We sell automation from a catalogue to metalware factories and small press shops, many of which still load presses by hand.
We need a four-axis palletizing arm on its own pedestal, its tool always facing down, to load presses and stack blanks.

1. Volume: 400 a year.
2. Payload: 10 kg, gripper included, anywhere in its range. Blanks are up to 500 mm square.
3. Reach: 1400 mm from its upright turning axis at a die height of about 1 m, and in to 350 mm. At 1200 mm out it must serve heights from 700 to 1300 mm above the floor.
4. Turning: at least ±140° for the arm and ±270° for the tool.
5. Speed: at least 130°/s at every arm joint and 320°/s at the tool.
6. Repeatability: ±0.2 mm at the tool.
7. Tool face: ISO 9409-1-50-4-M6, with vacuum at the tool made from works' air (6 bar, 6 mm tube). A held blank must not drop when power or air fails.
8. Supply: our separate controller cabinet, 220 V, 4 kW in all. Its power and signal leads plug into size 10 B connectors on the part that stands still.
9. Floor: within 650 mm square, anchored to concrete. At most 280 kg without the controller.
10. Duty: two shifts in oil mist, dust and press shock, behind a fence. The arm must not sink when power is cut. If the controller's limits fail, hard limits must hold each arm drive at full torque.
11. Service: grease and cables are changed on site with the arm standing.
12. Price: a middle-priced product. Cost matters, but not above uptime.

We have machining, sheet-metal, welding and coating shops, and regular suppliers of mouldings, forgings, castings, gears, cable sets, pneumatics and drives.

The designer's answer:

**What 10 kg at 1400 mm asks for**

The payload weighs 98 N, but the arm's own outer half weighs more, so mass near the tool decides the drives. Repeating within 0.2 mm at 1400 mm means 0.2/1400 rad, or half an arc minute at the waist. That rules out ordinary planetary gearheads and points to cycloidal reducers.

**A swinging arm, not a lift column**

A carriage on an upright column with a folding level arm also has four axes. It needs more than 600 mm of guideway open to oil mist and dust. The driven joints of a swinging arm are all round, and lip seals close them, so I choose that.

The upper arm is 580 mm and the forearm 600 mm. The shoulder stands 115 mm ahead of the waist axis and the tool 125 mm ahead of the wrist pivot. With the upper arm 75° forward and the forearm level, the radius is 115 + 580 sin 75° + 600 + 125 = 1400 mm, with the tool face 1035 mm above the floor. A 520 mm pedestal puts it there. At 1200 mm out, the tool face covers about 590 to 1540 mm. Without the pedestal that range would end near 1020 mm and miss the upper heights.

**Keeping the tool level without a fifth motor**

A motor at the wrist would add a drive, and every 3 kg there costs the shoulder 3 × 9.81 × 1.16 = 34 N m. Two parallelograms in series do the job with rods. The first runs from an anchor on the turret through the rear rod to a bell crank on the elbow axis. The second runs from the crank through the upper rod to a horn on the wrist.

The horn is 190 mm long. Its lever on the rod shrinks as the forearm rises and reaches zero at 54° up, so the forearm stops at 25° up, where 92 mm remain. The rods are Ø20 with M20 x 1.5 rod ends. One end is left-handed, so turning a rod trims the level.

**The elbow motor sits on the elbow**

A motor at the shoulder with a third link would keep weight off the arm. But between the near and far ends of the reach the elbow turns through 148°, and such a link would keep only sin 16° = 28 % of its lever at both ends. So motor and reducer, 8.7 kg together, sit on the elbow axis. This costs the shoulder 8.7 × 9.81 × 0.56 = 48 N m at full reach.

**Torque, axis by axis**

*Waist.* I estimate 60 kg m² with the arm stretched. Reaching 152.5°/s in 0.3 s takes 60 × 2.66/0.3 = 530 N m, between the 290 rated and 870 peak. A 1 kW motor stands beside the axis and drives a hollow reducer, 114.5 to 1 in all, so that the leads can rise through the middle.

*Shoulder.* The payload asks 98 × 1.16 = 114 N m. With the arm's own weight the estimate is 408 N m against 412 rated and 1030 peak, from 1.5 kW at 121 to 1. There is almost no margin for holding at full reach. So this stays open: before release the load must be worked out from weighed pieces, and above 412 N m the arm needs a stronger reducer, a spring or a counterweight.

*Elbow.* Payload and an 8 kg wrist ask 18 × 9.81 × 0.6 = 106 N m. The forearm's 16 kg, even if centred at mid-length, add 47. That makes 153 of 167 N m without the upper rod and the leads, from 1 kW at 81 to 1.

*Tool.* A 10 kg blank 500 mm square has 0.42 kg m². Reaching 360°/s in 0.2 s takes 13 N m, and a 400 W motor with a 50 to 1 strain-wave unit gives 39.

The waist, shoulder and elbow motors have brakes. The tool's axis is upright, so nothing sinks there.

**Iron below, aluminium above, steel at the floor**

At 400 a year a sand-casting pattern pays and a die-casting tool does not. Base and turret are ductile iron, which is stiff where weight does no harm. Upper arm, forearm, bell crank, anchor bracket and wrist housing are A356, ordered in the T6 temper. All get draft, rounded edges and stock, 2.5 mm in most places, on faces to be milled. The upper arm opens to both sides and needs no core. The forearm is hollow, and its core stands on prints through the two hatches that later give access to the leads.

The pedestal is welded from a 200 x 200 x 8 tube, laser-cut plates and gussets. Its top is milled after welding, since the heat pulls it out of flat. The covers, the conduit's strap and the valve box are laser-cut sheet. Pins, caps and rods are turned from C45 or 42CrMo4.

**Hard limits that give way softly**

Polyurethane buffers stand just behind the controller's limits at waist, shoulder and elbow. The forward shoulder stop takes drive peak and weight together: (1030 + 408)/0.116 = 12.4 kN. That load goes into a steel block on two Ø12 dowels.

The forearm's pitch has its own stop, a padded pin in the wrist's fork. Its load comes back through the rods. An overrun at full speed may reach 750 N m (estimate), or 750/0.086 = 8.7 kN in the upper rod, which would buckle at about 45 kN.

**Twelve lines through a turning waist**

Eleven leads and an air tube rise through a 44 mm tube in the waist. Below it they lie in a free loop in the base, where 0.88 m of length takes the 160° turn at 182° a metre. The arm's leads go on in a 28.5 mm conduit over the shoulder, inside the upper arm and round the elbow.

The valve and ejector sit on the forearm, close to the tool. The vacuum tube reaches the tool disc as a four-turn coil that opens and closes with the tool's turn. At rest the valve feeds the ejector, so a power cut leaves the blank held. If air fails, a non-return valve and a check valve that opens at 2 bar close both ways out.

**Building it, and opening it again**

The pedestal comes first. The waist reducer is screwed to the turret, then the base to the reducer, and this unit goes on the pedestal. Shoulder drive, upper arm, elbow drive with forearm, and the wrist (built aside) follow. The rods are hung next, and the crank is shimmed and closed. Then the harness is laid, and the connector box closes the base behind it.

Behind the connector box the base has a 104 x 90 mm window. Through it the harness is laid and later changed with the arm standing. Each cycloidal reducer has a grease plug on the motor's side and a drain on the other, so new grease drives out the old.

**Against the brief**

Three changes named below are still open, and the model has none of them: other arm lengths with a stronger shoulder reducer, the air tank with its pressure switch, and the controller's power cap.

- Payload: to be tested at full reach, where the estimate leaves the shoulder only 4 N m, or 1 %. Elsewhere the shoulder's lever is shorter, but the elbow has at most 14 N m, or 8 %, to spare wherever the forearm is level. Its sum must be redone with rod and leads.
- Reach: 1400 mm is met at 1035 mm height and falls off slightly above and below. The range at 1200 mm is met.
- Near radius: missed. With the arm right back and the elbow closed the tool stands at 380 mm, not 350. At that height a 500 mm blank needs about 490 mm, or its edge, 250 mm further in, meets the shoulder's stop block, which reaches 235 mm ahead of the waist axis. Coming in to 350 mm would take a longer upper arm and a shorter forearm, which moves the elbow's weight out on a shoulder with 4 N m to spare. So I ask the buyer: will 380 mm do, and 490 mm for the largest blanks? If 380 mm is too far out, both lengths must change before release, and the shoulder needs a stronger reducer.
- Turning: met, ±160° and ±300° for the ±140° and ±270° asked.
- Speed: met, with 152.5, 148.7 and 191.4°/s at waist, shoulder and elbow against 130, and 360°/s at the tool against 320.
- Repeatability: to be tested.
- Tool face: met, except for holding a blank when the air fails, which is missed. Holding the blank through a failure lasts only as long as the cups seal, and is to be tested. Before release the pedestal, where its weight loads no drive, must get a tank behind a non-return valve, still to be sized, that feeds the ejector until a pressure switch has made the arm set the blank down. To be worked out are the ejector's use of air, the longest time for setting down and the pressure that the tank may lose meanwhile, which together give its volume, and the way of the switch's lead into the connector box.
- Supply: open until the controller has a power cap. The motors' 3.9 kW together at 220 V is shaft power, and at about 85 % efficiency it would draw 3.9/0.85 = 4.6 kW. So the controller must cap the cabinet's whole draw, brakes and valve included, at 4 kW. That leaves the shafts at most 4 × 0.85 = 3.4 kW together, which may slow combined moves. The draw with losses and peaks is to be tested. Both connectors are on the base.
- Floor: met. The foot plate is 546 mm square, and the connectors reach about 16 mm past it at the rear, without their plugs. That makes 562 of 650 mm and leaves 88 for the plugs. Four holes take the floor anchors, whose load is still to be calculated.
- Mass: met. The budget is 240 kg and my sum of the pieces comes nearer 250, of 280 allowed.
- No sinking: brakes are fitted. The shoulder's sees about 408/121 = 3.4 N m; holding is to be tested.
- Hard limits: holding peak torque isn't shown yet and is to be tested. Of the buffers, the forward shoulder's Ø30 one carries the most, 12.4 kN or 17.5 N/mm², and its maker's curve must show that it gives less than 10 mm. After a full-speed crash the buffers are renewed. The elbow and forward shoulder stops have little room, so forearm and wrist, or crank and bearings, must then be inspected. The tool's turn has no stop of its own.
- Two-shift life in oil, dust and press shock: to be tested, once the life of reducers and bearings has been worked out for the press cycle.
- Service: met by layout for the harness and the three cycloidal reducers. The wrist's gears can only be topped up in place. To change their grease, the wrist's reducer has to come off, with the arm standing.
- Price: not costed; that must be done before release.

design.py (build123d, millimetres) builds the pieces and their assembly, and ends with product, the parts list, where each made piece names the folder of its shop programs. Part 1 of 5:

FILE: design.py
"""Four-axis parallelogram press-tending arm, 1400 mm reach, 10 kg, on its pedestal.

The arm's pieces are drawn in the side frame: X toward the rear, Y up, Z across, out of the upper arm's side.
Z = 0 is the plane through the waist axis and the tool axis, so each Z is also the place in the lateral stack.
"""
import math
from functools import cache
from typing import NamedTuple

from build123d import *


# ---------------------------------------------------------------- axes and pose
PEDESTAL_H = 520
TURRET_Z = 714  # the turret's underside above the floor
SHOULDER_AT = (-115, 296)  # on the turret
UPPER_L, FORE_L = 580, 600
TOOL_X, TOOL_Y = -125, -125  # the tool face from the wrist pivot
FRONT_LEG = (-112, 154)  # the crank's front leg and the wrist's horn
REAR_LEG = (238, 105)  # the crank's rear leg and the anchor from the shoulder
ROD_Z = 96  # the plane of both tie rods
LEAN, RISE = 8.5, 1.5
WAIST_SWING, SHOULDER_BACK, SHOULDER_FORWARD = 160, 35, 75  # the controller's limits; the shoulder's from upright
PITCH_UP, PITCH_DOWN, ELBOW_CLOSED = 25, 75, 73  # the forearm from level, and from square to the upper arm
BUFFER, BUFFER_SCREW, BUFFER_STUD = (30, 20), 8, 10  # polyurethane end stops: they hold a drive's peak torque, and are renewed after a crash at speed
GAUGE_D, GAUGE_DEPTH = 6, 10  # both links of each axis have a reamed hole; the zeroing gauge's pins enter both only at the axis's zero
DRAFT, STOCK, LEAD_IN, PLAY = 1.5, 2.5, 0.5, 0.03
EDGE_BREAK = 0.4  # on the cut edges of the pieces that are too large to tumble
PITCH = {3: 0.5, 4: 0.7, 5: 0.8, 6: 1, 8: 1.25, 10: 1.5, 12: 1.75, 14: 2, 16: 2}
CLEARANCE = {3: 3.4, 4: 4.5, 5: 5.5, 6: 6.6, 8: 9, 10: 11, 14: 15.5, 16: 17.5}
HEAD = {3: (5.5, 2.5), 4: (7, 3), 5: (8.5, 4), 6: (10, 5), 8: (13, 6), 10: (16, 8), 14: (21, 12), 16: (24, 14)}  # ISO 4762: head, key
UP, DOWN, OUT, IN, REAR, FRONT = (0, 1, 0), (0, -1, 0), (0, 0, 1), (0, 0, -1), (1, 0, 0), (-1, 0, 0)
LEVEL = Plane((0, 0, 0), x_dir=REAR, z_dir=UP)  # a level plane in the side frame
ON, UNDER = (Align.CENTER, Align.CENTER, Align.MIN), (Align.CENTER, Align.CENTER, Align.MAX)


# ---------------------------------------------------------------- patterns, outlines and cast bodies
def polar(r, angle, about=(0, 0)):
    return (about[0] + r * math.cos(math.radians(angle)), about[1] + r * math.sin(math.radians(angle)))


def ring(pcd, count, start=0, about=(0, 0)):
    return [polar(pcd / 2, start + 360 * k / count, about) for k in range(count)]


def grid(dx, dy, about=(0, 0)):
    return [(about[0] + i * dx / 2, about[1] + j * dy / 2) for i, j in ((1, 1), (-1, 1), (-1, -1), (1, -1))]


def on_z(z, spots=((0, 0),)):
    return [(x, y, z) for x, y in spots]


def on_y(y, spots=((0, 0),)):
    """Spots of a plan, laid level at the height y of the side frame."""
    return [(x, y, -z) for x, z in spots]


def on_x(x, spots):
    return [(x, y, z) for y, z in spots]


def across(x):
    """The plane across the side frame at x, with its X along Z."""
    return Plane((x, 0, 0), x_dir=OUT, z_dir=FRONT)


def corner(a, b, c):
    """The round of radius b[2] in the corner a, b, c: centre, signed radius, and its two ends."""
    here = Vector(*b[:2])
    u, v = (Vector(*a[:2]) - here).normalized(), (Vector(*c[:2]) - here).normalized()
    half = math.radians(u.get_angle(v)) / 2
    centre = here + (u + v).normalized() * b[2] / math.sin(half)
    return centre, math.copysign(b[2], v.cross(u).Z), here + u * b[2] / math.tan(half), here + v * b[2] / math.tan(half)


def path(points):
    """Lines through the points (x, y), rounded at those that have a radius as well."""
    edges, last = [], Vector(*points[0][:2])
    for a, b, c in zip(points, points[1:], [*points[2:], None]):
        if c and len(b) > 2 and b[2]:
            centre, r, start, end = corner(a, b, c)
            edges += [Edge.make_line(last, start), Edge.make_three_point_arc(start, centre + (Vector(*b[:2]) - centre).normalized() * abs(r), end)]
            last = end
        else:
            edges.append(Edge.make_line(last, b[:2]))
            last = Vector(*b[:2])
    return edges


def rounds(*corners):
    """An outline, counter-clockwise, from its corners (x, y, radius). An outline is the list of circles that it runs round; a negative radius is hollow."""
    found = [corner(corners[k - 1], b, corners[(k + 1) % len(corners)]) for k, b in enumerate(corners)]
    return [(centre.X, centre.Y, r) for centre, r, _, _ in found]


def oblong(dx, dy, r, about=(0, 0)):
    return [(*p, r) for p in grid(dx - 2 * r, dy - 2 * r, about)]


def tangents(outline):
    """For each circle of an outline: the circle, the outward direction where it is reached, and the angle from there to where it is left."""
    out = [math.degrees(math.atan2(b[1] - a[1], b[0] - a[0]) - math.asin((b[2] - a[2]) / math.dist(a[:2], b[:2]))) - 90 for a, b in zip(outline, outline[1:] + outline[:1])]
    return [(c, out[k - 1], (out[k] - out[k - 1]) % 360 - 360 * (c[2] < 0)) for k, c in enumerate(outline)]


def shape(outline, grow=0.0):
    """The face within an outline."""
    arcs = [[polar(c[2] + grow, start + sweep * f, c) for f in (0, 0.5, 1)] for c, start, sweep in tangents(outline)]
    return Face(Wire([e for a, b in zip(arcs, arcs[1:] + arcs[:1]) for e in (Edge.make_three_point_arc(*a), Edge.make_line(a[2], b[0]))]))


def swept(outline, profile):
    """The solid whose wall is the profile (edges: outward offset, z), carried round the outline."""
    ends = (profile[0] @ 0, profile[-1] @ 1)
    if len(outline) == 1:
        x, y, r = outline[0]
        rim = path([(ends[1].X, ends[1].Y), (-r, ends[1].Y), (-r, ends[0].Y), (ends[0].X, ends[0].Y)])
        return Pos(x, y) * Solid.revolve(Plane.XZ * Pos(r, 0) * Face(Wire(profile + rim)), 360, Axis.Z)
    faces, turns = [Pos(0, 0, end.Y) * shape(outline, end.X) for end in ends], tangents(outline)
    for (c, start, sweep), (ahead, _, _) in zip(turns, turns[1:] + turns[:1]):
        first, last = (Plane(polar(c[2], a, c), x_dir=polar(1, a), z_dir=polar(1, a - 90)) for a in (start, start + sweep))
        run = Vector(polar(ahead[2], start + sweep, ahead)) - last.origin
        faces += [Face.revolve(first * e, abs(sweep), Axis(c[:2], (0, 0, math.copysign(1, sweep)))) for e in profile]
        faces += [Face.extrude(last * e, run) for e in profile]
    return Solid(Shell(faces)).fix()


def slab(outline, low, high, parting, edge=3.0, draft=DRAFT):
    """A cast body, or the sand of a pocket: the outline at the parting, drafted toward low and high, with rounded edges there."""
    below, above = (-abs(z - parting) * math.tan(math.radians(draft)) for z in (low, high))
    lower = [(below - 2 * edge, low), (below, low, edge)] if edge else [(below, low)]
    upper = [(above, high, edge), (above - 2 * edge, high)] if edge else [(above, high)]
    profile = path(lower * (low < parting) + [(0, parting)] + upper * (high > parting))
    return swept(outline, profile[bool(edge and low < parting):len(profile) - bool(edge and high > parting)])


def window(outline, low, high, parting, ease=1.5, past=0.0):
    """The sand of a window through a wall from low to high: narrowest at the parting, eased at both mouths."""
    below, above = (abs(z - parting) * math.tan(math.radians(DRAFT)) for z in (low, high))
    wall = [(below + 2 * ease, low - ease), (below, low + ease, 2 * ease), (0, parting), (above, high - ease, 2 * ease), (above + 2 * ease, high + ease)]
    return swept(outline, path([(wall[0][0] + past / 5, wall[0][1] - past)] * bool(past) + wall + [(wall[-1][0] + past / 5, wall[-1][1] + past)] * bool(past)))


def profile_face(points):
    return Face(Wire(path([*points, points[0]])))


def spun(points):
    """The solid of a profile (radius, z) about Z."""
    return Solid.revolve(Plane.XZ * profile_face(points), 360, Axis.Z)


def folded(points, t, r):
    """The section of sheet t thick along the points, which lie on its right-hand face, with bends of inner radius r."""
    normals = [(Vector(b) - Vector(a)).normalized().rotate(Axis.Z, 90) for a, b in zip(points, points[1:])]
    shifts = [normals[0], *((a + b) / (1 + a.dot(b)) for a, b in zip(normals, normals[1:])), normals[-1]]
    left = [0, *(a.cross(b).Z for a, b in zip(normals, normals[1:])), 0]
    right_face = [(*p, turn and r + t * (turn > 0)) for p, turn in zip(points, left)]
    left_face = [(p[0] + t * s.X, p[1] + t * s.Y, turn and r + t * (turn < 0)) for p, s, turn in zip(points, shifts, left)]
    return profile_face(right_face + left_face[::-1])


def gear_face(module, teeth, backlash):
    """Involute teeth, 20 degrees, with one tooth on +X."""
    pitch = module * teeth / 2
    base, root, tip = pitch * math.cos(math.radians(20)), pitch - 1.25 * module, pitch + module
    involute = lambda r: math.degrees(math.tan(a := math.acos(min(base / r, 1))) - a)
    half = lambda r: 90 / teeth - math.degrees(backlash / 2 / pitch) + involute(pitch) - involute(r)
    foot = root + 0.3 * module
    flank = [(root, half(foot) + math.degrees(0.25 * module / root)), *((r, half(r)) for r in (foot + (tip - foot) * k / 4 for k in range(5)))]
    edges = []
    for k in range(teeth):
        rise, fall = ([polar(r, 360 * k / teeth + side * a) for r, a in flank] for side in (-1, 1))
        edges += [Edge.make_spline(rise), Edge.make_line(rise[-1], fall[-1]), Edge.make_spline(fall[::-1]), Edge.make_line(fall[0], polar(root, 360 * (k + 1) / teeth - flank[0][1]))]
    return Face(Wire(edges))


# ---------------------------------------------------------------- machined features
class Holes(NamedTuple):
    """Like holes, with their mouths at the points "at" of a face that looks along "way". kind: plain, tapped, seat (H7, with a lead-in) or sunk (countersunk)."""
    d: float
    depth: float
    at: list
    way: tuple = OUT
    kind: str = "plain"
    counterbore: tuple = ()
    pitch: float = 0
    point: float = 0  # the drill's point stays under the floor

    def places(self, height=0.0):
        return [Location(Plane(Vector(p) + Vector(self.way) * height, z_dir=self.way)) for p in self.at]

    def lead(self):
        return self.pitch or PITCH[self.d]

    def core(self):
        """The tap drill."""
        return round(self.d - self.lead() + 0.01, 1)

    def threads(self):
        return [thread(self.d, p, Vector(p) - Vector(self.way) * self.depth, pitch=self.lead()) for p in self.at]


class Pad(NamedTuple):
    """A face that is cut flat about the point "at": round (size is a diameter) or oblong (size is along X, and across)."""
    size: tuple
    at: tuple
    way: tuple = OUT

    def plane(self):
        return Plane(self.at, z_dir=self.way, x_dir=UP if abs(self.way[0]) == 1 else Vector(REAR) - Vector(self.way) * self.way[0])


def thread(d, start, end, male=False, pitch=0):
    return {"male": male, "d": d, "pitch": pitch or PITCH[d], "from": tuple(start), "to": tuple(end)}


def sunk_d(d):
    """The countersink for the ISO 10642 screw of a clearance hole d."""
    return 2.24 * next(m for m, hole in CLEARANCE.items() if hole == d)


def gauge_hole(at, way=OUT, depth=GAUGE_DEPTH):
    return Holes(GAUGE_D, depth, [at], way, "seat", point=0.25 * GAUGE_D)


def buffer_thread(spot, angle, z, parting):
    """For a buffer at the height z on a drafted wall, which runs through the spot at the parting and looks toward the angle."""
    flat, rise = polar(1, math.copysign(DRAFT, z - parting))
    return Holes(BUFFER_SCREW, BUFFER_STUD + 1, [(*polar(-abs(z - parting) * math.tan(math.radians(DRAFT)), angle, spot), z)], (*polar(flat, angle), rise), "tapped")


def face_off(*pads):
    outlines = [Wire.make_circle(pad.size[0] / 2) if len(pad.size) == 1 else Wire.make_rect(*pad.size) for pad in pads]
    add([Solid.extrude(pad.plane() * Face(outline), Vector(pad.way) * 2.2 * STOCK) for pad, outline in zip(pads, outlines)], mode=Mode.SUBTRACT)


def drill(*features):
    tools = []
    for h in features:
        r, over = h.d / 2, 1.5
        wall = [(r, over), (r, -h.depth)]
        if h.kind == "tapped":
            wall += [(h.core() / 2, -h.depth), (h.core() / 2, -h.depth - 3 * h.lead())]
        elif h.kind in ("seat", "sunk"):
            mouth = LEAD_IN if h.kind == "seat" else sunk_d(h.d) / 2 - r
            wall[:1] = [(r + mouth + 0.3, 0.3), (r, -mouth)]
        elif h.counterbore:
            wall[:1] = [(h.counterbore[0] / 2, over), (h.counterbore[0] / 2, -h.counterbore[1]), (r, -h.counterbore[1])]
        tool = spun([(0, wall[0][1]), *wall, (0, wall[-1][1] - h.point)])
        tools += [place * tool for place in h.places()]
    if tools:
        add(tools, mode=Mode.SUBTRACT)


def turned(profile, *features):
    """A piece revolved from its profile (radius, z), with its holes."""
    section = Plane.XZ * profile_face(profile)
    with BuildPart() as piece:
        revolve(section, axis=Axis.Z)
        drill(*features)
    return piece.part


def plate(face, t, *features, edge=0.0):
    """A flat piece t thick, with its holes; edge: the chamfer round both faces."""
    with BuildPart() as piece:
        extrude(face, amount=t, dir=OUT)
        if edge:
            chamfer(piece.edges().filter_by(Plane.XY), edge)
        drill(*features)
    return piece.part


# ---------------------------------------------------------------- drives: bought units, insides
class Servo(NamedTuple):
    side: float
    pilot: float
    pcd: float
    screw: int
    flange: float
    body: float
    cap_d: float
    cap: float
    shaft_d: float
    shaft: float
    shoulder: float
    key: float
    end_screw: int
    brake: float


SERVO_130 = Servo(130, 110, 145, 8, 12, 105, 92, 48, 22, 35, 6, 6, 6, 26)  # 130 servo flange; its shaft is ordered short for the input gear
SERVO_80 = Servo(80, 70, 90, 6, 8, 138, 64, 20, 19, 30, 5, 6, 6, 28)  # 80 servo flange; its shaft is ordered short for the input gear
SERVO_60 = Servo(60, 50, 70, 5, 7, 65, 60, 17, 14, 30, 4, 5, 5, 0)  # 60 servo flange
PILOT_H, KEY_PROUD = 3, 2
GLAND_CORD, GLAND_W, GLAND_DEPTH = 1.5, 2, 1.15  # the O-rings round the pilots are squeezed 23 %


def sealed_seat(d, depth, at, way=OUT):
    """The step for the O-ring round a pilot, and the seat under it."""
    return Holes(d + 2 * GLAND_W, GLAND_DEPTH, [at], way), Holes(d, depth - GLAND_DEPTH, [tuple(Vector(at) - Vector(way) * GLAND_DEPTH)], way, "seat")


class Cycloidal(NamedTuple):
    """z = 0 is the face of the case's flange that seats; the output lies toward +z."""
    od: float
    flange: float
    pcd: float
    count: int
    screw: int
    spigot_d: float
    spigot: float
    nose: float
    output_d: float
    output: float
    bore: float
    planets: float  # radius of the three eccentric shafts
    sun: float
    bolts: list
    bolt: int
    drain: tuple  # radius and angle of the grease port, which leads from the discs' room out of the output face


GEAR_W, SPUR_GAP = 10, 12
J1_REDUCER = Cycloidal(232, 20, 212, 12, 8, 190, 20, 33, 176, 40, 52, 58, 66, [polar(70, a + b) for a in (60, 180, 300) for b in (-22, 0, 22)], 10, (72, -100))
J2_REDUCER = Cycloidal(190, 24, 175, 16, 8, 160, 18, 32, 135, 40, 30, 36, 18, [polar(48, a + b) for a in (60, 180, 300) for b in (-17, 17)], 14, (56, 180))
J3_REDUCER = Cycloidal(145, 20, 134, 16, 6, 122, 16, 28, 105, 36, 22, 27, 16, [polar(37, a + b) for a in (60, 180, 300) for b in (-18, 18)], 10, (42, 250))
DRAIN_D, DRAIN_RING, DRAIN_PLUG = 8, 12, (10, 8)  # the port, the O-ring round it, and the taper plug DIN 906 M10 x 1
J1_RATIO, J2_RATIO, J3_RATIO, J4_RATIO = 32.54, 121, 81, 50
J1_MODULE, J1_WHEEL, J1_PINION, J1_BEARING = 1.5, 88, 25, (60, 78, 10)
J1_ANGLE = 32
J1_MOTOR_AT = polar(J1_MODULE * (J1_WHEEL + J1_PINION) / 2, J1_ANGLE)
J4_MODULE, J4_TEETH, J4_GEAR_W, BACKLASH = 1, 33, 12, 0.06
J4_MOTOR_X = TOOL_X + J4_MODULE * J4_TEETH
TAPER, SHIM = (25, 47, 15), 0.5  # taper roller bearing 32005, and the shim that is picked to set its preload
TAPER_ABUTMENTS = (30, 41)  # what bears on its cone is no larger, and what bears on its cup has no smaller bore, so that the cage runs free
SEAT_TIGHT, SMALL_SEAT_TIGHT, BORE_TIGHT, SEAT_SLIP = 0.014, 0.01, 0.02, 0.015  # one ring of a bearing is tight (shaft k5, bore N7); the other slides (shaft g6, bore H7)
TAPER_CUP, TAPER_SEAT, PIVOT_SEAL = 11.5, TAPER[0] - SEAT_SLIP, (30, 47, 5)


def drain_holes(r, angle, face, z, wall, about=(0, 0)):
    """New grease goes in on the motor's side and drives the old through the reducer: from its port into the link's face, and at the height z out to a plug in the wall."""
    mouth, way = [(*polar(wall, angle, about), z)], (*polar(1, angle), 0)
    thread = Holes(DRAIN_PLUG[0], DRAIN_PLUG[1] + 4, mouth, way, "tapped", pitch=1)
    return Holes(thread.core(), wall - r + 6, mouth, way, point=0.3 * thread.core()), Holes(DRAIN_D, abs(z - face) - 1, on_z(face, [polar(r, angle, about)]), OUT if face > z else IN, point=0.3 * DRAIN_D), thread


# ---------------------------------------------------------------- pedestal
FOOT_W, TOP_W, PLATE_T, ANCHOR_PITCH = 546, 326, 20, 480  # the foot is shimmed level and grouted on site
TOP_T = 22  # the top plate is faced once the pedestal is welded
FOOT_OUTLINE, TOP_OUTLINE = oblong(FOOT_W, FOOT_W, 15), oblong(TOP_W, TOP_W, 22)
COLUMN_W, COLUMN_WALL, COLUMN_R = 200, 8, 16
COLUMN_H = PEDESTAL_H - PLATE_T - TOP_T
GUSSET_T, FOOT_GUSSET, TOP_GUSSET, TOP_GUSSET_Y = 10, (152, 198), (42, 135), 78
BASE_BOLTS = grid(230, 230)
FOOT_HOLES = Holes(22, PLATE_T, on_z(PLATE_T, [*grid(ANCHOR_PITCH, ANCHOR_PITCH), (0, 0)]))  # floor anchors, and the column's vent
TOP_THREADS = Holes(16, TOP_T, on_z(TOP_T, BASE_BOLTS), kind="tapped")
DOWELS = [(-85, -120), (-85, 120)]
DIAMOND_SHANK = (6, 9)  # DIN 6321, for heads of 8 to 12
TOP_DOWELS = [Holes(d, TOP_T, on_z(TOP_T, [spot]), kind="seat") for d, spot in zip((10, DIAMOND_SHANK[0]), DOWELS)]  # a plain dowel, and the shank of a diamond pin
LOOP_R, LOOP_Z, GUIDE_ANGLES, GUIDE_REACH = 96, 20, (90, 180), 26  # two open guides hold the harness's loop off the base's wall
TOP_GUIDE_THREADS = Holes(5, 10, on_z(TOP_T, [polar(LOOP_R - GUIDE_REACH, a) for a in GUIDE_ANGLES]), kind="tapped")
REGULATOR_Y, REGULATOR_Z = -56, 322
COLUMN_THREADS = Holes(5, COLUMN_WALL, on_x(COLUMN_W / 2, [(REGULATOR_Y + dy, REGULATOR_Z) for dy in (-15, 15)]), REAR, "tapped")


def gusset_face(size):
    return profile_face([(0, 0), (size[0], 0), (size[0], 5), (3, size[1]), (0, size[1])])


def make_foot_plate():
    outline = shape(FOOT_OUTLINE)
    with BuildPart() as foot:
        extrude(outline, amount=PLATE_T, dir=OUT)
        drill(FOOT_HOLES)
        chamfer(foot.edges().filter_by(Plane.XY), EDGE_BREAK)
    return foot.part


def make_top_plate():
    return plate(shape(TOP_OUTLINE), TOP_T, TOP_THREADS, *TOP_DOWELS, TOP_GUIDE_THREADS, edge=EDGE_BREAK)


def make_column():
    with BuildPart() as column:
        with BuildSketch():
            RectangleRounded(COLUMN_W, COLUMN_W, COLUMN_R)
            RectangleRounded(COLUMN_W - 2 * COLUMN_WALL, COLUMN_W - 2 * COLUMN_WALL, COLUMN_R - COLUMN_WALL, mode=Mode.SUBTRACT)
        extrude(amount=COLUMN_H)
        drill(COLUMN_THREADS)
    return column.part


def make_foot_gusset():
    return plate(gusset_face(FOOT_GUSSET), GUSSET_T)


def make_top_gusset():
    return plate(gusset_face(TOP_GUSSET), GUSSET_T)


# ---------------------------------------------------------------- base (z up from its underside)
BASE_W, BASE_PLATE, BASE_R, BASE_H, BASE_WALL = 284, 22, 130, 172, 12
TUNNEL_X, TUNNEL_W, TUNNEL_H = 162, 172, 170
DECK_Z = TURRET_Z - PEDESTAL_H - J1_REDUCER.output  # the reducer's carrier stands here
DECK_UNDER, WELL_D, WELL_Z = DECK_Z - 20, 230, DECK_Z + 4
TUBE_OD, TUBE_ID, TUBE_FLANGE, TUBE_FLANGE_T = 50, 44, 66, 5
TUBE_Z = DECK_Z - 0.1  # the carrier seats on the deck, and its O-ring holds the tube down
WAIST_LUG_T, WAIST_TOUCH = 26, WAIST_SWING + 1.5  # the turret's lug carries a buffer on each side
STOP_X, STOP_Z, STOP_FLARE = (127, 157), 210, 6  # the base's lug is a wedge that both buffers meet squarely
BOX_Z, POST_PITCH, REAR_WALL, TUNNEL_Z = 89, 140, 14, 74
SERVICE_WINDOW = (104, 90)  # behind the connector box: a hand lays the harness's loop through it, with the robot left standing
CLAMP_Z, CLAMP_PLATE, CLAMP_PLATE_T, CLAMP_SCREWS = 64, (136, 108), 3, (120, 56)  # two like plates close it, and grip the harness's clamp between them
CLAMP_HOLE, CLAMP_ENDS = (52, 44, 16), (-8, 6)
BOX_POSTS = grid(POST_PITCH, POST_PITCH, (0, BOX_Z))
BASE_FOOT = Pad((BASE_W + 60, BASE_W + 10), (12, 0, 0), IN)
BASE_DECK = Pad((172,), (0, 0, DECK_UNDER), IN)
BASE_REAR = Pad((TUNNEL_H + 30, TUNNEL_W + 20), (TUNNEL_X, 0, TUNNEL_H / 2), REAR)
BASE_SEAT = Holes(J1_REDUCER.output_d, WELL_Z - DECK_Z, on_z(WELL_Z), kind="seat")
BASE_TUBE_SEAT = Holes(TUBE_FLANGE, DECK_Z - TUBE_Z + TUBE_FLANGE_T, on_z(DECK_Z), kind="seat")
BASE_CABLE_HOLE = Holes(TUBE_ID + 10, 15, on_z(TUBE_Z - TUBE_FLANGE_T))
BASE_CARRIER_HOLES = Holes(11, DECK_Z - DECK_UNDER, on_z(DECK_Z, [(x, -y) for x, y in J1_REDUCER.bolts]))
BASE_BOLT_HOLES = Holes(17.5, BASE_PLATE, on_z(0, BASE_BOLTS), IN)
BASE_SPOTS = Holes(28, 2, on_z(BASE_PLATE, BASE_BOLTS))
BASE_DOWELS = Holes(10, 12, on_z(0, DOWELS), IN, "seat")
BASE_POST_THREADS = Holes(6, 12, on_x(TUNNEL_X, BOX_POSTS), REAR, "tapped")
BASE_EARTH_THREAD = Holes(5, 12, on_x(TUNNEL_X, [(0, 142)]), REAR, "tapped")  # the paint is masked round it
BASE_CLAMP_THREADS = Holes(5, 9, on_x(TUNNEL_X, grid(*CLAMP_SCREWS, (0, TUNNEL_Z))), REAR, "tapped")
BASE_DRAIN = drain_holes(J1_REDUCER.drain[0], -J1_REDUCER.drain[1], DECK_Z, (DECK_Z + DECK_UNDER) / 2, BASE_R - 2)
BASE_GAUGE = gauge_hole((0, -BASE_R - 2, 160), DOWN)


@cache
def base_room():
    """The inside of the drum, the tunnel up to the rear wall, and the way up through the deck."""
    drum = slab([(0, 0, BASE_R - BASE_WALL)], -30, DECK_UNDER - STOCK, -30, 10, 1)
    tunnel = Plane.YZ * slab(oblong(118, 96, 14, (0, TUNNEL_Z)), 60, TUNNEL_X - REAR_WALL, 60, 3, 1)
    return drum + tunnel + slab([(0, 0, BASE_CABLE_HOLE.d / 2 - STOCK)], DECK_UNDER - 5, BASE_H + 10, DECK_UNDER - 5, 0, 1)


def service_window():
    return Plane.YZ * slab(oblong(*SERVICE_WINDOW, 14, (0, TUNNEL_Z)), TUNNEL_X - REAR_WALL - 2, TUNNEL_X + 8, TUNNEL_X - REAR_WALL - 2, 0, 1)


def stop_flank(x):
    """Half the width of the waist's stop lug at x, where a buffer meets it."""
    cos, sin = polar(1, 180 - WAIST_TOUCH)
    return (x * sin - WAIST_LUG_T / 2 - BUFFER[1]) / cos


@cache
def base_body():
    wedge = rounds(*[(x, side * stop_flank(x), 4) for x, side in zip((*STOP_X, *STOP_X[::-1]), (-1, -1, 1, 1))])
    rear = TUNNEL_X + 5
    nameplate = rounds((-22, 116, 4), (52, 116, 4), (52, 158, 4), (42, 168, 4), (-12, 168, 4), (-22, 158, 4))
    bodies = [slab(oblong(BASE_W, BASE_W, 34), -STOCK, BASE_PLATE, -STOCK, 6),
              swept([(0, 0, BASE_R)], path([(7, 12), (7, BASE_PLATE - 1), (0, BASE_PLATE + 3, 8), (-2.6, BASE_H, 5), (-10, BASE_H)])),
              slab(oblong(rear - 40, TUNNEL_W + 6, 7, (rear / 2 + 20, 0)), -STOCK, TUNNEL_H, -STOCK, 3, 1.1),
              *[slab([(82, y, 30)], 5, TUNNEL_H - 3, 5, 8, 1) for y in (-68, 68)],
              swept(wedge, path([(STOP_FLARE, TUNNEL_H - 5), (STOP_FLARE, TUNNEL_H + 1), (0.6, TUNNEL_H + 7, 8), (-0.3, STOP_Z, 2), (-3, STOP_Z)]))]
    pad, well = Plane.XZ * slab(nameplate, 105, BASE_R + 2, 105, 2, 3), slab([(0, 0, WELL_D / 2)], WELL_Z, BASE_H + 1, BASE_H + 1, 2, 3)
    with BuildPart() as base:
        add(bodies + [pad])
        add(well, mode=Mode.SUBTRACT)
    return base.part


def make_base():
    body, room, opening = base_body(), base_room(), service_window()
    with BuildPart() as base:
        add(body)
        add([room, opening], mode=Mode.SUBTRACT)
        face_off(BASE_FOOT, BASE_DECK, BASE_REAR)
        drill(BASE_SEAT, BASE_TUBE_SEAT, BASE_CABLE_HOLE, BASE_CARRIER_HOLES, BASE_BOLT_HOLES, BASE_SPOTS, BASE_DOWELS, BASE_POST_THREADS, BASE_EARTH_THREAD, BASE_CLAMP_THREADS, BASE_GAUGE)
        for hole in BASE_DRAIN:
            drill(hole)
    return base.part


CLAMP_PLATE_HOLES = Holes(5.5, CLAMP_PLATE_T, on_z(CLAMP_PLATE_T, [(x, y) for x, y in grid(*CLAMP_SCREWS, (0, TUNNEL_Z - CLAMP_Z)) if x > 0]))


def clamp_plate_face():
    """One half, from the middle of the harness's clamp."""
    with BuildSketch() as half:
        with Locations((0, TUNNEL_Z - CLAMP_Z)):
            RectangleRounded(*CLAMP_PLATE, 28)
        RectangleRounded(*CLAMP_HOLE, mode=Mode.SUBTRACT)
        split(bisect_by=Plane.YZ.offset(0.1))
    return half.sketch.face()


def make_clamp_plate():
    return plate(clamp_plate_face(), CLAMP_PLATE_T, CLAMP_PLATE_HOLES)


# ---------------------------------------------------------------- connector box (z out of its lid, y up)
SHEET_T, SHEET_R, WINDOW_R = 1.5, 1, 3
BOX_W, BOX_WALL, BOX_R, LID_T, POST_L = 160, 4, 8, 3, 90
GASKET_T, GASKET_GAP, GASKET_WINDOW, GASKET_HOLE = 3, 2, (140, 30), 12  # closed-cell foam at both ends of the box, which the posts let be squeezed by a third
BOX_ENDS = (GASKET_GAP - POST_L - LID_T, -GASKET_GAP - LID_T)
SOCKETS, SOCKET_WINDOW, SOCKET_PITCH = [(-42, -10), (42, -10)], (35, 66), (32, 83)  # heavy-duty connector, size 10 B
BOARD_SIZE, BOARD_Y, BOARD_PITCH, BOARD_HOLE, BOARD_T, BOARD_POST = (112, 28), 56, 102, 3.2, 1.6, 8
HOLDER_X, HOLDER_HOLE, HOLDER_SPOTS = -13, 2.6, [(2.75, 6), (49.25, -6)]  # the AA cell holder, from its plus pin
BOX_SCREW_HOLES = Holes(6.6, LID_T, on_z(0, grid(POST_PITCH, POST_PITCH)))
BOX_SOCKET_HOLES = Holes(4.5, LID_T, on_z(0, [p for s in SOCKETS for p in grid(*SOCKET_PITCH, s)]))
BOX_AIR_HOLE = Holes(14, BOX_WALL, [(0, -BOX_W / 2, -45)], DOWN)
LID_EARTH_HOLE, BOX_EARTH_HOLE = Holes(5.5, LID_T, on_z(0, [(0, -62)])), Holes(5.5, BOX_WALL, [(-40, -BOX_W / 2, -45)], DOWN)  # the powder is masked round them
BOX_BOARD_HOLES = Holes(3.4, LID_T, on_z(0, [(x * BOARD_PITCH / 2, BOARD_Y) for x in (-1, 1)]))
EARTH_BAR, EARTH_BAR_Y, EARTH_WAYS, EARTH_WAY_PITCH, EARTH_WAY_Z = (9, 86, 12), -4, 10, 6.5, 5  # inside the lid, between the sockets
EARTH_BAR_THREADS = Holes(4, 9, on_z(0, [(0, side * (EARTH_BAR[1] / 2 - 5)) for side in (-1, 1)]), IN, "tapped")
BOX_BAR_HOLES = Holes(4.5, LID_T, on_z(0, [(x, y + EARTH_BAR_Y) for x, y, _ in EARTH_BAR_THREADS.at]))
BEND = SHEET_T + SHEET_R


def channel(width, deep):
    return folded([(width / 2, -deep), (width / 2, 0), (-width / 2, 0), (-width / 2, -deep)], SHEET_T, SHEET_R)


def make_connector_box():
    with BuildPart() as box:
        with BuildSketch(Plane.XY.offset(BOX_ENDS[0])):
            RectangleRounded(BOX_W, BOX_W, BOX_R)
            RectangleRounded(BOX_W - 2 * BOX_WALL, BOX_W - 2 * BOX_WALL, BOX_R - BOX_WALL, mode=Mode.SUBTRACT)
        extrude(amount=BOX_ENDS[1] - BOX_ENDS[0])
        drill(BOX_AIR_HOLE, BOX_EARTH_HOLE)
    return box.part


def lid_face():
    with BuildSketch() as lid:
        RectangleRounded(BOX_W, BOX_W, BOX_R)
        with Locations(*SOCKETS):
            RectangleRounded(*SOCKET_WINDOW, WINDOW_R, mode=Mode.SUBTRACT)
    return lid.sketch.face()


def make_box_lid():
    return plate(Pos(0, 0, -LID_T) * lid_face(), LID_T, BOX_SCREW_HOLES, BOX_SOCKET_HOLES, LID_EARTH_HOLE, BOX_BOARD_HOLES, BOX_BAR_HOLES)


def make_box_gasket():
    with BuildPart() as gasket:
        with BuildSketch():
            RectangleRounded(BOX_W, BOX_W, BOX_R)
            RectangleRounded(GASKET_WINDOW[0], *GASKET_WINDOW, mode=Mode.SUBTRACT)
            with GridLocations(POST_PITCH, POST_PITCH, 2, 2):
                Circle(GASKET_HOLE / 2, mode=Mode.SUBTRACT)
        extrude(amount=GASKET_T)
    return gasket.part


def make_battery_board():
    with BuildPart() as board:
        Box(*BOARD_SIZE, BOARD_T, align=ON)
        with GridLocations(BOARD_PITCH, 0, 2, 1):
            Hole(BOARD_HOLE / 2)
        with Locations((HOLDER_X, 0)), Locations(*HOLDER_SPOTS):
            Hole(HOLDER_HOLE / 2)
    return board.part


# ---------------------------------------------------------------- turret (side frame, from the waist axis at its underside)
DRUM_R, DRUM_H, DRUM_ROOM_R, ROOF_Y = 119, 108, 108, 86
UPRIGHT_Z, J2_MOTOR_Z, RING_R, RING_TAPER, J2_PLUG_R = 22, -50, 100, 0.6, 101
J1_PAD_Y, ADAPTER_T, ADAPTER_SPIGOT, ADAPTER_SPIGOT_L = 112, 8, 48, 5
J1_SEAL = (TUBE_OD, 72, 8)
ANCHOR_AT, ANCHOR_Z = (219, 94), 78
ANCHOR_BOLTS, ANCHOR_DOWELS, ANCHOR_DOWEL = grid(76, 37, ANCHOR_AT), ring(36, 2, 0, ANCHOR_AT), (8, 40, 15)  # a dowel: diameter, length, and depth in the turret
ANCHOR_DIAMOND_H = 16  # the second pin is a diamond pin, which takes up the scatter of the holes' distance
STOP_ARC, STOP_R, STOP_W, STOP_T, OVERRUN = (201, 300), 116, 24, 30, 1  # the upper arm's buffers land 1 degree past its limits, which leaves the forward one half its height to give before the arm meets the crank
STOP_DOWEL, STOP_DOWEL_ANGLES = (12, 40, 20), (236, 292)  # the dowels take the blow
STOP_BOLTS, STOP_DOWELS = [polar(STOP_R, a) for a in (256, 279)], [polar(STOP_R, a) for a in STOP_DOWEL_ANGLES]
BUFFER_ANGLE = STOP_ARC[0] - 90 - SHOULDER_FORWARD - OVERRUN  # the buffers' faces, to either side of the upper arm
REAR_STOP = 90 - SHOULDER_BACK - OVERRUN - BUFFER_ANGLE
ANCHOR_PAD = oblong(120, 62, 8, (215, 98))
STOP_PAD = [(*polar(STOP_R - 2, a, SHOULDER_AT), 14) for a in (236, 254, 273, 292)] + [(SHOULDER_AT[0], SHOULDER_AT[1] - 84, 10)]
BRACKET_BOLTS, RING_POCKET_R, RING_POCKET_Z = [(-56, 123), (-56, 155)], 86, -28
TURRET_FOOT = Pad((2 * DRUM_R + 1,), (0, 0, 0), DOWN)
TURRET_ROOF = Pad((100,), (0, ROOF_Y, 0), DOWN)
TURRET_PAD = Pad((92, 84), (J1_MOTOR_AT[0], J1_PAD_Y, -J1_MOTOR_AT[1] - 1), UP)
TURRET_RING = Pad((2 * RING_R + 4,), (*SHOULDER_AT, UPRIGHT_Z))
TURRET_RING_WAY = Holes(*TURRET_RING.size, 34, on_z(UPRIGHT_Z + 34, [SHOULDER_AT]))  # the face mill trims the rear stop lug
TURRET_STOP_PAD = Pad((150, 60), (SHOULDER_AT[0] - 11, SHOULDER_AT[1] - 104, UPRIGHT_Z))
TURRET_TAIL = Pad((136, 90), (215, 98, UPRIGHT_Z))
TURRET_MOTOR_FACE = Pad((2 * RING_R + 2,), (*SHOULDER_AT, J2_MOTOR_Z), IN)
TURRET_J1_SEAT = Holes(J1_REDUCER.spigot_d, 28, on_y(0), DOWN, "seat")
TURRET_J1_THREADS = Holes(8, 18, on_y(0, ring(J1_REDUCER.pcd, J1_REDUCER.count, 15)), DOWN, "tapped")
TURRET_BEARING_SEAT = Holes(J1_BEARING[1], J1_BEARING[2], on_y(ROOF_Y), DOWN, "seat")
TURRET_SEAL_SEAT = Holes(J1_SEAL[1], J1_SEAL[2] + 1, on_y(ROOF_Y + J1_BEARING[2]), DOWN, "seat")
TURRET_TUBE_HOLE = Holes(TUBE_OD + 2, 6, on_y(ROOF_Y + J1_BEARING[2] + J1_SEAL[2] + 1), DOWN)
TURRET_PINION_HOLE = Holes(ADAPTER_SPIGOT, 30, on_y(J1_PAD_Y, [J1_MOTOR_AT]), UP, "seat")
TURRET_MOTOR_THREADS = Holes(6, 11, on_y(J1_PAD_Y, ring(SERVO_80.pcd, 4, 45, J1_MOTOR_AT)), UP, "tapped")
TURRET_J2_SEAT = Holes(J2_REDUCER.spigot_d, J2_REDUCER.spigot + 1, on_z(UPRIGHT_Z, [SHOULDER_AT]), kind="seat")
TURRET_J2_THREADS = Holes(8, 18, on_z(UPRIGHT_Z, ring(J2_REDUCER.pcd, J2_REDUCER.count, 0, SHOULDER_AT)), kind="tapped")
TURRET_J2_GLAND, TURRET_J2_PILOT = sealed_seat(SERVO_130.pilot, 20, (*SHOULDER_AT, J2_MOTOR_Z), IN)
TURRET_J2_MOTOR_THREADS = Holes(8, 16, on_z(J2_MOTOR_Z, ring(SERVO_130.pcd, 4, 45, SHOULDER_AT)), IN, "tapped")
TURRET_EARTH_THREAD = Holes(5, 11, [(SHOULDER_AT[0], SHOULDER_AT[1] - 76, J2_MOTOR_Z)], IN, "tapped")  # on the bare face beside the motor
TURRET_STOP_THREADS = Holes(10, 19, on_z(UPRIGHT_Z, [(x + SHOULDER_AT[0], y + SHOULDER_AT[1]) for x, y in STOP_BOLTS]), kind="tapped")
TURRET_STOP_DOWELS = Holes(STOP_DOWEL[0], STOP_DOWEL[2], on_z(UPRIGHT_Z, [(x + SHOULDER_AT[0], y + SHOULDER_AT[1]) for x, y in STOP_DOWELS]), kind="seat")
TURRET_ANCHOR_THREADS = Holes(10, 21, on_z(UPRIGHT_Z, ANCHOR_BOLTS), kind="tapped")
TURRET_ANCHOR_DOWEL = Holes(ANCHOR_DOWEL[0], ANCHOR_DOWEL[2], on_z(UPRIGHT_Z, ANCHOR_DOWELS[:1]), kind="seat")
TURRET_ANCHOR_DIAMOND = Holes(DIAMOND_SHANK[0], DIAMOND_SHANK[1] + 2, on_z(UPRIGHT_Z, ANCHOR_DOWELS[1:]), kind="seat")
TURRET_TAIL_THREADS = Holes(8, 12, on_z(-18, ring(60, 2, 0, (215, 99))), IN, "tapped")  # for a user's cable post
TURRET_BRACKET_THREADS = Holes(6, UPRIGHT_Z + 1, on_z(UPRIGHT_Z - 2, BRACKET_BOLTS), kind="tapped")
TURRET_BUFFER_THREAD = Holes(BUFFER_SCREW, WAIST_LUG_T, [(-138, 4, WAIST_LUG_T / 2)], kind="tapped")
TURRET_PLUG_SEAT = Holes(16, 1, [(0, 74, DRUM_R + 2)])
TURRET_PLUG = Holes(10, 13, [(*TURRET_PLUG_SEAT.at[0][:2], DRUM_R + 1)], kind="tapped", pitch=1)
TURRET_J2_PLUG = Holes(10, 12, [(SHOULDER_AT[0], SHOULDER_AT[1] + J2_PLUG_R, -16)], UP, "tapped", pitch=1)
TURRET_J2_PORT = Holes(9, 36, TURRET_J2_PLUG.at, UP)
TURRET_PLUG_PAD = Pad((30, 40), (SHOULDER_AT[0], SHOULDER_AT[1] + J2_PLUG_R, -14), UP)
TURRET_VENTS = Holes(8, 24, on_y(DRUM_H + 1, [(-25, -72), (-25, 78), (55, -62)]), UP, "tapped")  # they let the air out as the gear room is greased
TURRET_J2_VENT = Holes(8, 14, [(SHOULDER_AT[0] - RING_R + 0.5, SHOULDER_AT[1], -16)], FRONT, "tapped")
TURRET_J2_VENT_PORT = Holes(TURRET_J2_VENT.core(), 34, TURRET_J2_VENT.at, FRONT)
TURRET_MARK_HOLES = Holes(4, 6, on_z(DRUM_R + 2, [(-14, 10), (14, 10)]), kind="tapped")  # they hold the zeroing gauge
TURRET_J1_GAUGE, TURRET_J2_GAUGE = gauge_hole((0, 20, DRUM_R + 2)), gauge_hole((SHOULDER_AT[0] - 73, SHOULDER_AT[1], J2_MOTOR_Z), IN)  # zero: facing forward, upper arm upright


@cache
def turret_rooms():
    """The gear room in the drum, and the one in the shoulder ring."""
    seat, neck = J1_REDUCER.spigot_d / 2 - STOCK, TUBE_OD / 2 - 3
    drum = spun([(0, -30), (seat, -30), (seat, 24), (DRUM_ROOM_R, 40, 8), (DRUM_ROOM_R, ROOF_Y + 2, 3), (52, ROOF_Y + 2), (46, ROOF_Y - STOCK), (neck, ROOF_Y - STOCK), (neck, DRUM_H + 22), (0, DRUM_H + 22)])
    seat, pilot = J2_REDUCER.spigot_d / 2 - STOCK, SERVO_130.pilot / 2 - STOCK
    shoulder = spun([(0, 50), (seat - 1, 50), (seat, 6), (71, 2), (69, -22, 6), (pilot, -33), (pilot - 1, -80), (0, -80)])
    return LEVEL * drum, Pos(*SHOULDER_AT) * shoulder

@cache
def turret_body():
    x, y = SHOULDER_AT
    web = rounds((-146, 64, 8), (150, 64, 8), (150, 154, 12), (x + 69, y + 69, 30), (x - 60, y + 40, 20), (x - 75, y - 58, 20), (-146, 150, 80))
    post = rounds((-147, 63, 8), (-112, 63, 8), (-112, 105, 8), (-134, 125, 8), (-140, 210, 8), (x - 73, y - 62, 8), (-147, 150, 80))
    roof = slab(oblong(300, DRUM_H + 5.5, 10, (0, (DRUM_H - 3.5) / 2)), -140, 140, 0, 0, 1)
    cast = UPRIGHT_Z + STOCK
    ring_body = Pos(x, y) * spun([(0, cast), (RING_R - RING_TAPER, cast), (RING_R, 0), (RING_R - 1.4, J2_MOTOR_Z - STOCK, 5), (0, J2_MOTOR_Z - STOCK)])
    arch = window(rounds((-31, DRUM_H + 3, 4), (29, DRUM_H + 3, 4), (29, 186, 28), (-31, 186, 28)), -3, UPRIGHT_Z - 2, 0)
    lugs = [slab(web, -3, UPRIGHT_Z - 2, 0, 2.5) - arch, slab(post, -12, 8, 0),
            slab(oblong(130, 68, 8, (211, 99)), -14, 12, 0), slab(oblong(60, 64, 8, (150, 99)), -2.5, 19, 0, 2), slab(ANCHOR_PAD, 0, cast, 0, 2),  # the tail and its pad
            slab(oblong(104, 44, 20, (215, 99)), TURRET_TAIL_THREADS.at[0][2], 0, 0, 2),  # the pad on the tail's far side
            slab(STOP_PAD, -6, cast, 0, 2),  # the stop block's pad
            slab(rounds(*[(*polar(r, a, SHOULDER_AT), 5) for r, a in ((102, REAR_STOP), (102, -3), (130, -2), (134, REAR_STOP))]), -5, 54, 0),  # rear stop lug
            slab(oblong(90, 36, 6, (J1_MOTOR_AT[0], J1_PAD_Y + STOCK - 16)), -87, 0, 0, 2, 1.1),  # the waist motor's pad
            slab(rounds((-153, -12, 4), (-122, -12, 4), (-122, 4, 1), (-112, 4, 4), (-112, 48, 4), (-134, 34, 4), (-153, 32, 4)), -WAIST_LUG_T / 2, WAIST_LUG_T / 2, 0, 2),  # the waist's stop lug
            slab(oblong(56, 26, 4, (0, 14)), 110, DRUM_R + 2, 110, 1.5, 3), slab([(0, 74, 11)], 110, DRUM_R + 2, 110, 1.5, 3),
            slab(oblong(24, 22, 5, (x, y + J2_PLUG_R + STOCK - 11)), -28, 0, 0, 2, 1.1)]
    blend = profile_face([(-2, 107), (10, 107), (10, DRUM_H + 0.1), (-0.4, DRUM_H + 0.1, 7), (-0.4, 118), (-2, 118)])  # between the web and the drum's roof
    lugs += [Solid.extrude(across(start) * Pos(UPRIGHT_Z - 2, 0) * blend, (end - start, 0, 0)) for start, end in ((-105, -68), (34, 105))]
    windows = [window([(x + 2, 143, 13)], -12, UPRIGHT_Z - 2, 0), window([(39, 205, 13)], -3, UPRIGHT_Z - 2, 0)]
    short = [[(*polar(RING_POCKET_R, a + b), 7) for b in (-4, 4)] for a in (16, 164, 196, 344)]
    bowed = [(*polar(RING_POCKET_R, 72), 7), (0, 20, 73.5), (*polar(RING_POCKET_R, 108), 7), (0, 10, -69)]
    windows += [Pos(x, y) * slab(pocket, J2_MOTOR_Z - STOCK - 1, RING_POCKET_Z, J2_MOTOR_Z - STOCK - 1, 3, 3) for pocket in (*short, bowed)]  # the pockets round the shoulder motor
    with BuildPart() as turret:
        with Locations(LEVEL.offset(-10).location):
            Cylinder(DRUM_R, DRUM_H + 11.3, align=ON)
        fillet(turret.edges().sort_by(Axis.Y)[-1], 8)
        add(roof, mode=Mode.INTERSECT)
        add([ring_body, *lugs])
        add(windows, mode=Mode.SUBTRACT)
    return turret.part


def make_turret():
    body, rooms = turret_body(), turret_rooms()
    with BuildPart() as turret:
        add(body)
        add(rooms, mode=Mode.SUBTRACT)
        face_off(TURRET_FOOT, TURRET_ROOF, TURRET_PAD, TURRET_RING, TURRET_STOP_PAD, TURRET_TAIL, TURRET_MOTOR_FACE, TURRET_PLUG_PAD)
        drill(TURRET_J1_SEAT, TURRET_J1_THREADS, TURRET_BEARING_SEAT, TURRET_SEAL_SEAT, TURRET_TUBE_HOLE, TURRET_PINION_HOLE, TURRET_MOTOR_THREADS)
        drill(TURRET_J2_SEAT, TURRET_J2_THREADS, TURRET_J2_GLAND, TURRET_J2_PILOT, TURRET_J2_MOTOR_THREADS, TURRET_EARTH_THREAD, TURRET_STOP_THREADS, TURRET_ANCHOR_THREADS)
        drill(TURRET_PLUG_SEAT, TURRET_PLUG, TURRET_J2_PLUG, TURRET_J2_PORT, TURRET_J2_VENT, TURRET_J2_VENT_PORT, TURRET_VENTS, TURRET_MARK_HOLES)
        drill(TURRET_RING_WAY, TURRET_STOP_DOWELS, TURRET_ANCHOR_DOWEL, TURRET_ANCHOR_DIAMOND, TURRET_TAIL_THREADS, TURRET_BRACKET_THREADS, TURRET_BUFFER_THREAD, TURRET_J1_GAUGE, TURRET_J2_GAUGE)
    return turret.part


TUBE_L = J1_REDUCER.output + DRUM_H
CABLE_TUBE = [(TUBE_ID / 2, 1 - TUBE_FLANGE_T), (TUBE_ID / 2 + 1, -TUBE_FLANGE_T), (TUBE_FLANGE / 2 - PLAY - 0.5, -TUBE_FLANGE_T), (TUBE_FLANGE / 2 - PLAY, 0.5 - TUBE_FLANGE_T), (TUBE_FLANGE / 2 - PLAY, 0),
              (TUBE_OD / 2, 0), (TUBE_OD / 2, TUBE_L - 2), (TUBE_OD / 2 - 1, TUBE_L), (TUBE_ID / 2 + 1, TUBE_L), (TUBE_ID / 2, TUBE_L - 1)]
ADAPTER_R, ADAPTER_RING = 6, 52
ADAPTER_GLAND, ADAPTER_PILOT = sealed_seat(SERVO_80.pilot, PILOT_H + 0.5, (0, 0, ADAPTER_T))
ADAPTER_BORE = Holes(42, ADAPTER_T + ADAPTER_SPIGOT_L - PILOT_H - 0.5, on_z(ADAPTER_T - PILOT_H - 0.5))
ADAPTER_HOLES = Holes(6.6, ADAPTER_T, on_z(ADAPTER_T, ring(SERVO_80.pcd, 4, 45)))
STOP_HOLES = Holes(11, STOP_T, on_z(STOP_T, STOP_BOLTS), counterbore=(18, 11))
STOP_DOWEL_HOLE = Holes(STOP_DOWEL[0], STOP_DOWEL[1] - STOP_DOWEL[2] + 1, on_z(0, STOP_DOWELS[:1]), IN, "seat")
STOP_SLOT_TRAVEL = 2  # the dowel far from the blow stands in a slot that points at the near one, and takes up the scatter of their distance
STOP_SLOT = [(*polar(STOP_SLOT_TRAVEL / 2, sum(STOP_DOWEL_ANGLES) / 2 + turn, STOP_DOWELS[1]), STOP_DOWEL[0] / 2) for turn in (-90, 90)]
# The harness bracket, z from the web and y from its own middle: it carries the harness's clip over the cable tube, and the conduit's gland.
BRACKET_Y, BRACKET_W, BRACKET_T, BRACKET_R, BRACKET_H = 144, 64, 3, 3, 16
BRACKET = [(-66, 0), (-46, 0), (-30, BRACKET_H), (26, BRACKET_H)]
CLIP_Y, CLIP_REACH, CLIP_POST, GLAND_Y, GLAND_THREAD = 122, 22, 20, 155, 32
BRACKET_HOLES = Holes(6.6, BRACKET_T, on_z(BRACKET_T, [(x, y - BRACKET_Y) for x, y in BRACKET_BOLTS]))
BRACKET_CLIP_HOLE = Holes(6.6, BRACKET_T, [(-CLIP_REACH, CLIP_Y - BRACKET_Y, BRACKET_H + BRACKET_T)])
BRACKET_GLAND_HOLE = Holes(GLAND_THREAD + 0.5, BRACKET_T, [(0, GLAND_Y - BRACKET_Y, BRACKET_H + BRACKET_T)])


def make_cable_tube():
    return turned(CABLE_TUBE)


def make_motor_adapter():
    with BuildPart() as adapter:
        Cylinder(ADAPTER_SPIGOT / 2 - PLAY, ADAPTER_SPIGOT_L, align=UNDER)
        chamfer(adapter.edges().sort_by(Axis.Z)[0], LEAD_IN)
        with BuildSketch():
            RectangleRounded(SERVO_80.side, SERVO_80.side, ADAPTER_R)
        extrude(amount=ADAPTER_T)
        with BuildSketch():
            Circle(ADAPTER_RING / 2 + GLAND_W)
            Circle(ADAPTER_RING / 2, mode=Mode.SUBTRACT)
        extrude(amount=GLAND_DEPTH, mode=Mode.SUBTRACT)
        drill(ADAPTER_GLAND, ADAPTER_PILOT, ADAPTER_BORE, ADAPTER_HOLES)
    return adapter.part


def stop_face():
    with BuildSketch() as stop:
        Circle(STOP_R + STOP_W / 2)
        Circle(STOP_R - STOP_W / 2, mode=Mode.SUBTRACT)
        Polygon((0, 0), *[polar(2 * STOP_R, a) for a in STOP_ARC], align=None, mode=Mode.INTERSECT)
        fillet(stop.vertices(), 2)
    return stop.sketch.face()


def make_stop_block():
    blank, slot = plate(stop_face(), STOP_T, STOP_HOLES, STOP_DOWEL_HOLE), shape(STOP_SLOT)
    with BuildPart() as stop:
        add(blank)
        extrude(slot, amount=STOP_DOWEL_HOLE.depth, dir=OUT, mode=Mode.SUBTRACT)
        chamfer(stop.edges(Select.LAST).group_by(Axis.Z)[0], LEAD_IN)
    return stop.part


def make_harness_bracket():
    section = Plane.XZ * folded(BRACKET, BRACKET_T, BRACKET_R)
    with BuildPart() as bracket:
        extrude(section, amount=BRACKET_W / 2, both=True)
        drill(BRACKET_HOLES, BRACKET_CLIP_HOLE, BRACKET_GLAND_HOLE)
    return bracket.part


# ---------------------------------------------------------------- rod pins: one pin serves all four eyes
EYE_D, BALL_W, BALL_D, EYE_OD, EYE_W, EYE_L, EYE_THREAD = 20, 25, 34.93, 50, 18, 77, 33  # ISO 12240-4 K, M20 x 1.5
BOSS_R, BOSS_T, PIN_FLANGE, PIN_FLANGE_T, PIN_SUNK, PIN_COLLAR, PIN_PCD = 29, 26, 40, 10, 6, 2.5, 29
CRANK_BOSS_T, HORN_BOSS_T, PIN_SCREWS, PIN_ENGAGED = 36, 30, (20, 30), 8  # the crank's deep bosses take the longer screws
BOSS_GAP = BALL_W / 2 + PIN_COLLAR + PIN_FLANGE_T - PIN_SUNK  # from the rod's plane to a boss
PIN_TIP = PIN_FLANGE_T + PIN_COLLAR + BALL_W - 0.3
ROD_PIN = [(0, 0), (PIN_FLANGE / 2 - PLAY - 0.5, 0), (PIN_FLANGE / 2 - PLAY, 0.5), (PIN_FLANGE / 2 - PLAY, PIN_FLANGE_T), (12, PIN_FLANGE_T), (12, PIN_FLANGE_T + PIN_COLLAR),
           (EYE_D / 2 - 0.02, PIN_FLANGE_T + PIN_COLLAR), (EYE_D / 2 - 0.02, PIN_TIP - 0.8), (EYE_D / 2 - 0.8, PIN_TIP), (0, PIN_TIP)]
PIN_END_THREAD = Holes(8, 16, on_z(PIN_TIP), kind="tapped")
PIN_THREADS = Holes(5, PIN_FLANGE_T, on_z(0, ring(PIN_PCD, 3, 90)), IN, "tapped")
WASHER_T = 4
PIN_WASHER = [(4.5, 0), (14.5, 0), (15, 0.5), (15, WASHER_T - 1), (14, WASHER_T), (4.5, WASHER_T)]
ROD_D, ROD_PITCH, ROD_THREAD, ROD_CHAMFER, ROD_ENGAGED, FLATS, NUT_T = 20, 1.5, 56, 1.2, 28, (20, 17), 18


def eye_features(spots, side, thick, screw=PIN_SCREWS[0]):
    """On bosses to that side (1, -1) of the rod's plane: the faces toward the rod, the pins' seats, and the screws' holes from behind."""
    face, back = ROD_Z + side * BOSS_GAP, ROD_Z + side * (BOSS_GAP + thick - 2)
    wall = thick - 2 - PIN_SUNK
    return ([Pad((2 * BOSS_R + 2,), (*p, face), (0, 0, -side)) for p in spots], Holes(PIN_FLANGE, PIN_SUNK, on_z(face, spots), (0, 0, -side), "seat"),
            Holes(5.5, wall, on_z(back, [q for p in spots for q in ring(PIN_PCD, 3, 90, p)]), (0, 0, side), counterbore=(10, wall + PIN_ENGAGED - screw)))


def eye_boss(spot, side, parting, thick):
    """The boss for a rod pin, with a dished back."""
    face, back = ROD_Z + side * (BOSS_GAP - STOCK), ROD_Z + side * (BOSS_GAP + thick)
    return slab([(*spot, BOSS_R)], min(face, back), max(face, back), parting, 2) - slab([(*spot, BOSS_R - 6)], *sorted((back - 2 * side, back + side)), back + side, 0, 20)


def make_rod_pin():
    return turned(ROD_PIN, PIN_END_THREAD, PIN_THREADS)


def make_pin_washer():
    return turned(PIN_WASHER)


def rod_length(centres):
    return centres - 2 * (EYE_L - ROD_ENGAGED)
